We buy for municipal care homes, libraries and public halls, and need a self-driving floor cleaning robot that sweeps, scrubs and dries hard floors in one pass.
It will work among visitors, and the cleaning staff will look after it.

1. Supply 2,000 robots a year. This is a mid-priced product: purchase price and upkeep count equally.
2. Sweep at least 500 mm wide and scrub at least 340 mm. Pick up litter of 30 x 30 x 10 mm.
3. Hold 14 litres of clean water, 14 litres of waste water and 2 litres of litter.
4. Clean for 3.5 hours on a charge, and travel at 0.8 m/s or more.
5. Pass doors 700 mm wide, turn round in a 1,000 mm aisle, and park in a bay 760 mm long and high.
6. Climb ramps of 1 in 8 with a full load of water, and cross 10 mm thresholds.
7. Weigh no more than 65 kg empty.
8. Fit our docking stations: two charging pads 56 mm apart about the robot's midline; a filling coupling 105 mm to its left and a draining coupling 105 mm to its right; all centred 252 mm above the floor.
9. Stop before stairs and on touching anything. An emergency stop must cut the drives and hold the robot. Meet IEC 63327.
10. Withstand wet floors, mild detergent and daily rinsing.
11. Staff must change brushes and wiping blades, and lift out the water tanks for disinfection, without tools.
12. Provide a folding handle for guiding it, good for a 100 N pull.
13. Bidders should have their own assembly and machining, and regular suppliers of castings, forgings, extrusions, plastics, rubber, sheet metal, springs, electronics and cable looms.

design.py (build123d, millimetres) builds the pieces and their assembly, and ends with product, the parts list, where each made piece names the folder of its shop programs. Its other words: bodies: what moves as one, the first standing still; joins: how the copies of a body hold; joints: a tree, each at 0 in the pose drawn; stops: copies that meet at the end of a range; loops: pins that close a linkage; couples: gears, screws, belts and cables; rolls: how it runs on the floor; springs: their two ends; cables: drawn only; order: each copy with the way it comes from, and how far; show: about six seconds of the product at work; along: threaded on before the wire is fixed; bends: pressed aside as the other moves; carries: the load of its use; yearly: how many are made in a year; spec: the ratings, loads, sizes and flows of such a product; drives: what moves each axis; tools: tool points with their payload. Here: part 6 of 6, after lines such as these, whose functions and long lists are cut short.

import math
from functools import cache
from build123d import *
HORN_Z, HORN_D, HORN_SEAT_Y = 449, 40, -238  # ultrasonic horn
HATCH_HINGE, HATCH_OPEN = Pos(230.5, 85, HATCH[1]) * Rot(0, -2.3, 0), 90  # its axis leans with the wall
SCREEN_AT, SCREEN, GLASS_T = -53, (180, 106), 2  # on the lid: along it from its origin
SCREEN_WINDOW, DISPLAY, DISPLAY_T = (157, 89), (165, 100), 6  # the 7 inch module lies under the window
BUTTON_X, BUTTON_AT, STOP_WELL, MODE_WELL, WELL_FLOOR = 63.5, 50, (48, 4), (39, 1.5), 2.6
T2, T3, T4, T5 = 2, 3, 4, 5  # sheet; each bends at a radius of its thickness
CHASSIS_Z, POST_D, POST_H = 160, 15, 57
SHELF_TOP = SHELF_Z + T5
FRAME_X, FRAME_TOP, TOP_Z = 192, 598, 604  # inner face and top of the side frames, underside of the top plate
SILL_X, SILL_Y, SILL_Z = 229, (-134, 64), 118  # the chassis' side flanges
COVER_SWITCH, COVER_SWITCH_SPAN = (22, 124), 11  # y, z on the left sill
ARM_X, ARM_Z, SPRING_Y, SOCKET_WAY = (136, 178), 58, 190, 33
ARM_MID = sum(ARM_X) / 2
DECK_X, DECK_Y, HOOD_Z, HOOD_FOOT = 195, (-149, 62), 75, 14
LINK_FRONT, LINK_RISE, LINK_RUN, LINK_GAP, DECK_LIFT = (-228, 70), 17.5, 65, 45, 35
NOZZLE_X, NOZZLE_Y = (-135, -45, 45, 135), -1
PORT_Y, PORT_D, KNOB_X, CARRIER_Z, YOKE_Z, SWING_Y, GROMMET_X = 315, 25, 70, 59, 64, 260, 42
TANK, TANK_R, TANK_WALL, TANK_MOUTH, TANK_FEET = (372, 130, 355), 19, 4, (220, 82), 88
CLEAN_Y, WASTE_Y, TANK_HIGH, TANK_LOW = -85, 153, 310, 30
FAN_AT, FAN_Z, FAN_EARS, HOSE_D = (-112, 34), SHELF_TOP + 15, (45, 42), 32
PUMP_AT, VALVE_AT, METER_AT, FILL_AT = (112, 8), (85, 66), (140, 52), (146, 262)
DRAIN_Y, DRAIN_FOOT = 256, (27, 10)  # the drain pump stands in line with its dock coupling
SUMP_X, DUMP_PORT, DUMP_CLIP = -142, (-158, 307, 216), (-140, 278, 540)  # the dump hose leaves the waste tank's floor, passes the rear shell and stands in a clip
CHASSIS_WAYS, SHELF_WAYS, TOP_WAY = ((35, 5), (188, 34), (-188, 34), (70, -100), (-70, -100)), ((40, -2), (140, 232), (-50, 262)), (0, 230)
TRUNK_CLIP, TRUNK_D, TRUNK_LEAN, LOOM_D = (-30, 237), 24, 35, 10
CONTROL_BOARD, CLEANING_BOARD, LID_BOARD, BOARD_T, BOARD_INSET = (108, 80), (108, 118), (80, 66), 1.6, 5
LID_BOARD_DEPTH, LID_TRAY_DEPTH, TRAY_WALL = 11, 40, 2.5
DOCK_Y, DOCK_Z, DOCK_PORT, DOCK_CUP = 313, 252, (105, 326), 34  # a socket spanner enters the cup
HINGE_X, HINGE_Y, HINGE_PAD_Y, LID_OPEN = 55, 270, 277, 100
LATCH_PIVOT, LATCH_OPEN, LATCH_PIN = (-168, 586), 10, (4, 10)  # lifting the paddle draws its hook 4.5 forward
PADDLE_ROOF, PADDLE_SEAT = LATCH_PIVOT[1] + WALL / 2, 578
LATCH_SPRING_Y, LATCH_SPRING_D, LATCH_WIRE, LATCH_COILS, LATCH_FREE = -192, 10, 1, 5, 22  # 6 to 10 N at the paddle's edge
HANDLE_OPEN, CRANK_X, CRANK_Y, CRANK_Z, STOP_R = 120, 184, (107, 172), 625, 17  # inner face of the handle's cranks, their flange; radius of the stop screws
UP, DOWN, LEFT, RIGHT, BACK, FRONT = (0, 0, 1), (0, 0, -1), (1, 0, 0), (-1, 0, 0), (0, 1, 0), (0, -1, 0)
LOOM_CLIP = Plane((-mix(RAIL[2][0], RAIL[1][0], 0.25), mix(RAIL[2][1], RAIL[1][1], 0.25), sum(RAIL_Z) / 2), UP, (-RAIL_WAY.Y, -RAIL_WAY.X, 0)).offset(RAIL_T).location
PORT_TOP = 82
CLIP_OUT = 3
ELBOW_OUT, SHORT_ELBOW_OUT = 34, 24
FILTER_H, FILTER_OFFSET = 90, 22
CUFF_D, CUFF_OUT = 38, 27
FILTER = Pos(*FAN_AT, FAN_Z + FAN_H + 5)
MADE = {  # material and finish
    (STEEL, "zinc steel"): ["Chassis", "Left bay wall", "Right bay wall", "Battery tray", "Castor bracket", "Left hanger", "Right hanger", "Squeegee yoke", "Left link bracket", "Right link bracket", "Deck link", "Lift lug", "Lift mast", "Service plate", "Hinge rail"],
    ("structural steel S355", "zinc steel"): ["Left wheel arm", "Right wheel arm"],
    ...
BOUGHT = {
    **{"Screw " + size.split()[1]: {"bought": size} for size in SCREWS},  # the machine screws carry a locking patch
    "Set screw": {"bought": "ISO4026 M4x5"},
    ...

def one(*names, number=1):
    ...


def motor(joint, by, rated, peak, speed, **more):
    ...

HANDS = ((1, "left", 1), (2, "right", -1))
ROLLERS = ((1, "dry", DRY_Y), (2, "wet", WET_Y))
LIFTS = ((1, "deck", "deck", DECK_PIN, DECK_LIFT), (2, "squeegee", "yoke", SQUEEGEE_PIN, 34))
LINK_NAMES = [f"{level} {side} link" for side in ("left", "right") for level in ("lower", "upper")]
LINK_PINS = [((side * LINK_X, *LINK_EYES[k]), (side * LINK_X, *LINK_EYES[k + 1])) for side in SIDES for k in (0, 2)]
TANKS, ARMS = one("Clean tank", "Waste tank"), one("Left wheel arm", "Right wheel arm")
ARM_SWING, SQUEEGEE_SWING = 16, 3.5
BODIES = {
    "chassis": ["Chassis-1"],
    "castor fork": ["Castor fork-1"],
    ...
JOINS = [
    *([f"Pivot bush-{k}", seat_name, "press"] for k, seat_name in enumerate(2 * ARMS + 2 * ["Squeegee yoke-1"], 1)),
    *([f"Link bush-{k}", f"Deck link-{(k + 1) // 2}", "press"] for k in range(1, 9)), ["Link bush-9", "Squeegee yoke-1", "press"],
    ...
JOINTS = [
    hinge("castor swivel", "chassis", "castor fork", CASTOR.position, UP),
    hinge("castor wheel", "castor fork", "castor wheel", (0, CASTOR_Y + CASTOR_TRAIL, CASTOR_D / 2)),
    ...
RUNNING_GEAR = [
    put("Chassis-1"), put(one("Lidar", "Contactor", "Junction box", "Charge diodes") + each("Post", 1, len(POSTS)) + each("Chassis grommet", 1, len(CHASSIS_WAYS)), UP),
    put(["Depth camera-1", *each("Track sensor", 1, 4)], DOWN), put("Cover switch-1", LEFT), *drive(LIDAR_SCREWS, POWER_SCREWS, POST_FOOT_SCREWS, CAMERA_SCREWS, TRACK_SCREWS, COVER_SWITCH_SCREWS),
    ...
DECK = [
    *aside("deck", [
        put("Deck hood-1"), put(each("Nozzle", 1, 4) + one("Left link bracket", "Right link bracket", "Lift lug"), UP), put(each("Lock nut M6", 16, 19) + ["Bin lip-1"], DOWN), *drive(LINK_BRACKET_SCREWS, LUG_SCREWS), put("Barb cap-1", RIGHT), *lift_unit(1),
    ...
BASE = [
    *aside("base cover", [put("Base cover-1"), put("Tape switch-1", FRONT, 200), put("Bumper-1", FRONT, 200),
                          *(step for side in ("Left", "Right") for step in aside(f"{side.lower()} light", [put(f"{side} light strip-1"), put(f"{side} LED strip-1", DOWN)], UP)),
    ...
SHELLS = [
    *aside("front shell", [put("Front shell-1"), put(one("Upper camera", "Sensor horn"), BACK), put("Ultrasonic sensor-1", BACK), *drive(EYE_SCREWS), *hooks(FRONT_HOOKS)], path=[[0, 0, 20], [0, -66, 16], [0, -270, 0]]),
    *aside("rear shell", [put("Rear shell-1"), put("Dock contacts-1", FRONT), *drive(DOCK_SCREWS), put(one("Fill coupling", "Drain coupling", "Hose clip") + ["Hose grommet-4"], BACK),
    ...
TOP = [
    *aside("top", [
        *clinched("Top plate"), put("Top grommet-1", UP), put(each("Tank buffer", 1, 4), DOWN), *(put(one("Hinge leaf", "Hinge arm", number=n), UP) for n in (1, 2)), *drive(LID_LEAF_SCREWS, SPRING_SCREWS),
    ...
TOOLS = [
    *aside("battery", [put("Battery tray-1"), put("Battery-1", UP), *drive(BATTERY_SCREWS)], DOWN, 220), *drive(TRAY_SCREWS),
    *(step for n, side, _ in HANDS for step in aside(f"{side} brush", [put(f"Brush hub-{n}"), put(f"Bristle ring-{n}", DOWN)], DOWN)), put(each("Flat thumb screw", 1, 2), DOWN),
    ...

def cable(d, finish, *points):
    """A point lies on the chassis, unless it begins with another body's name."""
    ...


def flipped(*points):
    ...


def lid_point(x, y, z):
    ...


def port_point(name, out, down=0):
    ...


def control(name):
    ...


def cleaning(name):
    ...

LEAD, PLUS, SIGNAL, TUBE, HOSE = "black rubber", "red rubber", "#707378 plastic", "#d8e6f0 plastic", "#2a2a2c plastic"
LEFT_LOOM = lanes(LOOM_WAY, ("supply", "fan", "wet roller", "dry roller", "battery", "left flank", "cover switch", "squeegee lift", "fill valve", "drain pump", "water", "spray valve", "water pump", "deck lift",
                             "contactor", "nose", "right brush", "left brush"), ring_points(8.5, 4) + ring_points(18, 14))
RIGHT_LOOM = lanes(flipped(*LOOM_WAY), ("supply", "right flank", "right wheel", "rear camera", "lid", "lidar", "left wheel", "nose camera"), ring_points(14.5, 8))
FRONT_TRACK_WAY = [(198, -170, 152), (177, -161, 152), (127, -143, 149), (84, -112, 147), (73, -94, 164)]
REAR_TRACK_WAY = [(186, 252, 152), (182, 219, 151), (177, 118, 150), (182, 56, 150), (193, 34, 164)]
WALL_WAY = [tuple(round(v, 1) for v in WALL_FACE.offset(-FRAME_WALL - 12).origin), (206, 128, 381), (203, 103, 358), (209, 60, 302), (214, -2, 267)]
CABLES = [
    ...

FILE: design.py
    cable(3, SIGNAL, *FRONT_TRACK_WAY, (92, -75, 180), (167, -27, 182), (194, -12, 201), LEFT_LOOM["left flank"][0]),
    cable(3, SIGNAL, *WALL_WAY, LEFT_LOOM["left flank"][2]),
    cable(4, SIGNAL, *RIGHT_LOOM["right flank"][2:], (-128, -182, 280), (-98, -195, 313), (4, -193, 365), (57, -192, 410), (73, -182, 404), control("right flank")),
    cable(4, SIGNAL, *RIGHT_LOOM["right flank"][:3]),
    cable(3, SIGNAL, *flipped(*REAR_TRACK_WAY), (-195, 23, 181), (-194, -3, 206), RIGHT_LOOM["right flank"][0]),
    cable(3, SIGNAL, *flipped(*FRONT_TRACK_WAY), (-97, -69, 181), (-164, -35, 181), (-197, -17, 203), RIGHT_LOOM["right flank"][0]),
    cable(3, SIGNAL, *flipped(*WALL_WAY), RIGHT_LOOM["right flank"][2]),
    cable(3, SIGNAL, (0, -232, HORN_Z), (14, -219, 450), (79, -215, 432), (130, -204, 400), (151, -183, 308), (133, -184, 298), (118, -189, 309), (120, -194, 423), (111, -184, 453), control("sonar")),
    cable(3, SIGNAL, (SILL_X + 5, COVER_SWITCH[0], COVER_SWITCH[1] - 5), (223, 24, 114), (209, 27, 118), (193, 31, 145), (189, 28, 164), (197, 16, 188), (211, -1, 208), *LEFT_LOOM["cover switch"], (131, -184, 290), (97, -192, 346), (59, -191, 390), (49, -177, 396), control("cover switch")),
    # fan and water
    cable(5, LEAD, (-63, 24, 300), (-46, 27, 315), (10, 29, 349), (124, 0, 327), (187, -7, 279), (209, -29, 262), *LEFT_LOOM["fan"][2:], (133, -178, 279), (109, -186, 267), (96, -177, 265), cleaning("fan")),
    cable(3, LEAD, (152, 8, 248), (172, 1, 252), (196, -24, 253), *LEFT_LOOM["water pump"][2:], (126, -175, 293), (101, -188, 331), (83, -180, 362), cleaning("water pump")),
    cable(3, LEAD, (92, 62, 273), (109, 54, 290), (160, 16, 286), (192, -29, 263), *LEFT_LOOM["spray valve"][2:], (126, -180, 293), (86, -193, 328), (53, -181, 364), cleaning("spray valve")),
    cable(3, LEAD, (146, 250, 246), (144, 243, 236), (143, 234, 225), (148, 205, 206), (157, 91, 208), (194, 30, 202), (206, 2, 211), *LEFT_LOOM["fill valve"], (133, -186, 291), (72, -191, 319), (39, -185, 361), cleaning("fill valve")),
    cable(3, LEAD, (-87, 254, DOCK_Z), (-70, 258, 241), (-53, 257, 224), (-35, 250, 207), (31, 242, 205), (118, 244, 208), (143, 210, 207), (156, 78, 214), (191, 27, 211), (202, -4, 214), *LEFT_LOOM["drain pump"], (132, -185, 295), (96, -192, 334), (70, -184, 360), cleaning("drain pump")),
    cable(4, SIGNAL, *LEFT_LOOM["water"][2:], (126, -171, 294), (114, -189, 345), (100, -182, 391), control("water")),
    cable(4, SIGNAL, port_point("waste level", 12), (-143, 63, 473), (-120, 26, 472), (40, 32, 440), (150, 22, 350), (186, -4, 290), (203, -31, 268), LEFT_LOOM["water"][2]),
    cable(4, SIGNAL, port_point("clean level", 12), (145, 8, 507), (162, 10, 402), (184, -10, 300), (198, -38, 275), LEFT_LOOM["water"][2]),
    cable(3, SIGNAL, (154, 48, 245), (170, 34, 248), (188, 2, 257), (194, -31, 266), LEFT_LOOM["water"][2]),  # flow meter
    cable(3, SIGNAL, (150, 243, 172), (159, 208, 176), (164, 91, 188), (182, 30, 196), (198, 4, 222), (199, -14, 246), LEFT_LOOM["water"][2]),  # charge signal
    # lid: its loom runs up outside the right frame, clear of the tanks; the loop behind the clip pays out as the top opens
    cable(7, LEAD, control("lid"), (10, -181, 443), (3, -194, 416), (-21, -191, 384), (-93, -193, 373), (-117, -194, 341), (-119, -188, 304), (-139, -181, 286), *RIGHT_LOOM["lid"][:2:-1], (-222, -48, 276), (-207, 2, 335), (-202, 60, 405), (-201, 140, 440), (-202, 200, 440), (-196, 218, 441), (-183, 232, 450), (-170, 237, 480), (-160, 232, 545),
          *(tuple(round(v, 1) for v in (LOOM_CLIP * Pos(0, y, CLIP_OUT + LOOM_D / 2)).position) for y in (14, 0, -14)), (-84, 252, 566), (-62, 247, 542), (-36, 240, 552), (-14, 233, 578), ("lid", *TOP_WAY, TOP_Z), ("lid", 0, 228, 626),
          lid_point(0, 180, -37), lid_point(0, 158, -23), lid_point(0, 136, -LID_BOARD_DEPTH - BOARD_T)),
    cable(3, PLUS, lid_point(-BUTTON_X, BUTTON_AT + 8, -26), lid_point(-56, 76, -28), lid_point(-36, 92, -23), lid_point(-30, 96, -LID_BOARD_DEPTH - BOARD_T)),
    cable(3, SIGNAL, lid_point(BUTTON_X, BUTTON_AT + 9.5, -26), lid_point(56, 76, -28), lid_point(36, 92, -23), lid_point(30, 96, -LID_BOARD_DEPTH - BOARD_T)),
    cable(4, SIGNAL, lid_point(0, -20, -GLASS_T - WELL_FLOOR - DISPLAY_T), lid_point(0, -6, -22), lid_point(0, 60, -26), lid_point(0, 76, -22), lid_point(0, 84, -LID_BOARD_DEPTH - BOARD_T)),
    # suction: squeegee to waste tank, waste tank to filter
    cable(HOSE_D, HOSE, ("squeegee", 0, PORT_Y, PORT_TOP), ("squeegee", 0, PORT_Y - 2, 115), (0, 296, 190), (0, 272, 260), (0, 252, 340), (0, 242, 430), port_point("waste inlet", SHORT_ELBOW_OUT, 32)),
    cable(HOSE_D, HOSE, port_point("waste fan", ELBOW_OUT, -32), (FAN_AT[0], FAN_AT[1] + FILTER_OFFSET, FILTER.position.Z + FILTER_H + 20)),
    # dump hose: from the waste tank's floor through the rear shell, and up to its clip
    cable(HOSE_D, HOSE, (SUMP_X, WASTE_Y + 32, SHELF_TOP - ELBOW_OUT), (-149, 238, 202), (DUMP_PORT[0], DUMP_PORT[1] - 14, DUMP_PORT[2])),
    cable(HOSE_D, HOSE, (DUMP_PORT[0], DUMP_PORT[1] + SHORT_ELBOW_OUT, DUMP_PORT[2] + 32), (-156, 331, 300), (-144, 308, 430), (DUMP_CLIP[0], DUMP_CLIP[1] + CUFF_OUT, DUMP_CLIP[2] - 40)),
    # clean water: strainer, pump, meter, valve, nozzles; and the tank's vent, which also takes an overflow to the floor
    cable(8, TUBE, port_point("clean outlet", 24, -57), (-7, 9, 338), (22, 14, 356), (64, 6, 332), (78, -1, 292), (80, -2, 265)),
    cable(6, TUBE, (92, 16, 265), (101, 20, 288), (118, 33, 296), (135, 47, 280), (140, 52, 253)),
    cable(6, TUBE, (126, 58, 245), (113, 62, 246), (101, 66, 247)),
    cable(6, TUBE, (69, 66, 262), (53, 58, 278), (40, 35, 286), (40, 8, 268), (44, 0, 228), (40, 1, 196), (39, 1, 162), (56, 3, 138), (120, 3, 127), (166, 1, 129), (181, 0, 105), ("deck", 170, NOZZLE_Y, 85), ("deck", NOZZLE_X[-1] + 12, NOZZLE_Y, HOOD_Z + 6)),
    *(cable(6, TUBE, ("deck", a + 12, NOZZLE_Y, HOOD_Z + 6), ("deck", b - 12, NOZZLE_Y, HOOD_Z + 6)) for a, b in zip(NOZZLE_X, NOZZLE_X[1:])),
    cable(8, TUBE, port_point("clean vent", 14), (19, 4, 530), (22, 21, 501), (27, 4, 400), (32, -5, 290), (35, -4, 223), (31, 0, 190), (30, 2, 162), (30, 2, 146)),
    # station: fill and drain
    cable(8, TUBE, (DOCK_PORT[0], DOCK_PORT[1] - 34, DOCK_Z), (115, 274, DOCK_Z), (130, 261, DOCK_Z)),
    cable(8, TUBE, (*FILL_AT, 273), (152, 254, 330), (170, 243, 385), (185, 231, 407), (197, 217, 420), (203, 198, 430), (201, 130, 470), (201, 60, 515), (196, 18, 532), (170, 10, 550), (135, 22, 552), (108, 16, 540), port_point("clean fill", 14)),
    *(cable(16, TUBE, (-DOCK_PORT[0], start, DOCK_Z), (-DOCK_PORT[0], end, DOCK_Z)) for start, end in ((port_point("waste drain", 14)[1], DRAIN_Y - 22), (DRAIN_Y + 24, DOCK_PORT[1] - 34))),
]

product = {
    "name": "OrionStar floor cleaning robot",
    "yearly": 2000,
    "pieces": {**{name: {"folder": name.lower().replace(" ", "_"), "material": material, "finish": finish} for (material, finish), names in MADE.items() for name in names}, **BOUGHT},
    "bodies": BODIES,
    "joins": JOINS,
    "joints": JOINTS,
    "loops": [*({"between": [name, "deck"], "at": list(rear), "axis": list(LEFT)} for name, (_, rear) in zip(LINK_NAMES[1:], LINK_PINS[1:])),
              *({"between": [body, f"{name} rod"], "at": list(pin), "axis": list(LEFT)} for _, name, body, pin, _ in LIFTS)],
    "stops": [*({"joint": f"{side} suspension", "at": at, "between": [ARMS[n - 1], f"{stop}-{n}"]} for n, side, _ in HANDS for at, stop in ((ARM_SWING, "Bump stop"), (0, "Rebound stop"))),
              *({"joint": "handle", "at": at, "between": one("Stop screw", "Handle bracket")} for at in (0, HANDLE_OPEN)),
              {"joint": "lid", "at": 0, "between": one("Tank buffer", "Clean tank")}, {"joint": "lid", "at": LID_OPEN, "between": one("Hinge arm", "Hinge leaf")},
              {"joint": "paddle", "at": 0, "between": one("Paddle", "Grip cup")}, {"joint": "paddle", "at": LATCH_OPEN, "between": one("Paddle", "Top plate")},
              {"joint": "hatch", "at": 0, "between": one("Strike plate", "Push latch plunger")}, {"joint": "hatch", "at": HATCH_OPEN, "between": one("Hatch", "Service plate")}],
    "couples": [{"follows": f"{name} rotor", "drive": f"{name} roller", "between": one("Motor pulley", "Roller pulley", number=n), "belt": f"Belt-{n}"} for n, name, _ in ROLLERS],
    "springs": [{"copy": "Latch spring-1", "from": ["paddle", [0, LATCH_SPRING_Y, PADDLE_ROOF]], "to": ["lid", [0, LATCH_SPRING_Y, TOP_Z]]},
                *({"copy": f"Wheel spring-{n}", "from": [f"{side} arm", [x * ARM_MID, SPRING_Y, ARM_Z + T4]], "to": ["chassis", [x * ARM_MID, SPRING_Y, CHASSIS_Z - T3]]} for n, side, x in HANDS)],
    "bends": [[f"Grommet-{n}", f"Pivot screw-{n + 9}"] for n in (1, 2)],
    "rolls": {"along": list(FRONT), "wheels": [["left wheel", "Tyre-1"], ["right wheel", "Tyre-2"], ["castor wheel", "Castor wheel-1"]]},
    "drives": [
        *(motor(f"{side} wheel", one("Hub stator", "Hub rotor", number=n), 6.5, 17, 675, brake=True) for n, side, _ in HANDS),  # 1.0 m/s
        *(motor(f"{side} brush", one("Brush motor", "Brush motor shaft", number=n), 0.6, 1.5, 1200) for n, side, _ in HANDS),
        motor("dry roller", one("Dry motor", "Dry motor rotor"), 0.43, 1.1, 5000),
        motor("wet roller", one("Wet motor", "Wet motor rotor"), 1.3, 3.2, 3000),
        *(motor(f"{name} lift", one("Actuator", "Actuator rod", number=n), 300, 400, 10, brake=True) for n, name, *_ in LIFTS),
        motor("fan", one("Fan", "Fan impeller"), 0.05, 0.08, 108000),
    ],
    "tools": [{"on": "Clean tank-1", "at": [0, CLEAN_Y, SHELF_TOP + TANK[2] / 2], "payload_kg": 14}],
    "carries": [{"on": [tank], "newtons": 140} for tank in TANKS],
    "cables": CABLES,
    "order": RUNNING_GEAR + DECK + BASE + SHELLS + TOP + TOOLS,
    "show": [
        {"move": {"deck lift": DECK_LIFT, "squeegee lift": 34, "roll": 250}, "seconds": 1.4},
        {"move": {"deck lift": 0, "squeegee lift": 0}, "seconds": 0.4},
        {"light": True, "move": {"roll": 900, "left brush": 1080, "right brush": 1080, "dry roller": 2160, "wet roller": -1440, "fan": 3600}, "seconds": 1.9, "steady": True},
        {"move": {"handle": HANDLE_OPEN, "hatch": HATCH_OPEN}, "seconds": 0.5},
        {"move": {"handle": 0, "hatch": 0, "paddle": LATCH_OPEN}, "seconds": 0.5},
        {"move": {"lid": LID_OPEN}, "seconds": 0.9},
        {"move": {"lid": 0}, "seconds": 1.1},
        {"move": {"paddle": 0}, "seconds": 0.3},
    ],
    "spec": {"size": [592, 682, 685], "grams": 55000, "volts": 25.6, "watts": 290, "run_hours": 3.5,
             "loads": [{"joint": "handle", "newtons": 100}, {"in": "Waste tank-1", "bar": 0.08}],  # the tank's is the fan's suction
             "flows": [{"of": "air", "bar": 0.08, "in": list(port_point("waste inlet", SHORT_ELBOW_OUT, 28)), "out": list(port_point("waste fan", ELBOW_OUT, -28)), "bore": 15},
                       {"of": "water", "bar": 0.03, "in": list(port_point("clean fill", 10)), "out": list(port_point("clean outlet", 10)), "bore": 4}]},  # hoses, pumps and valves carry them on
}
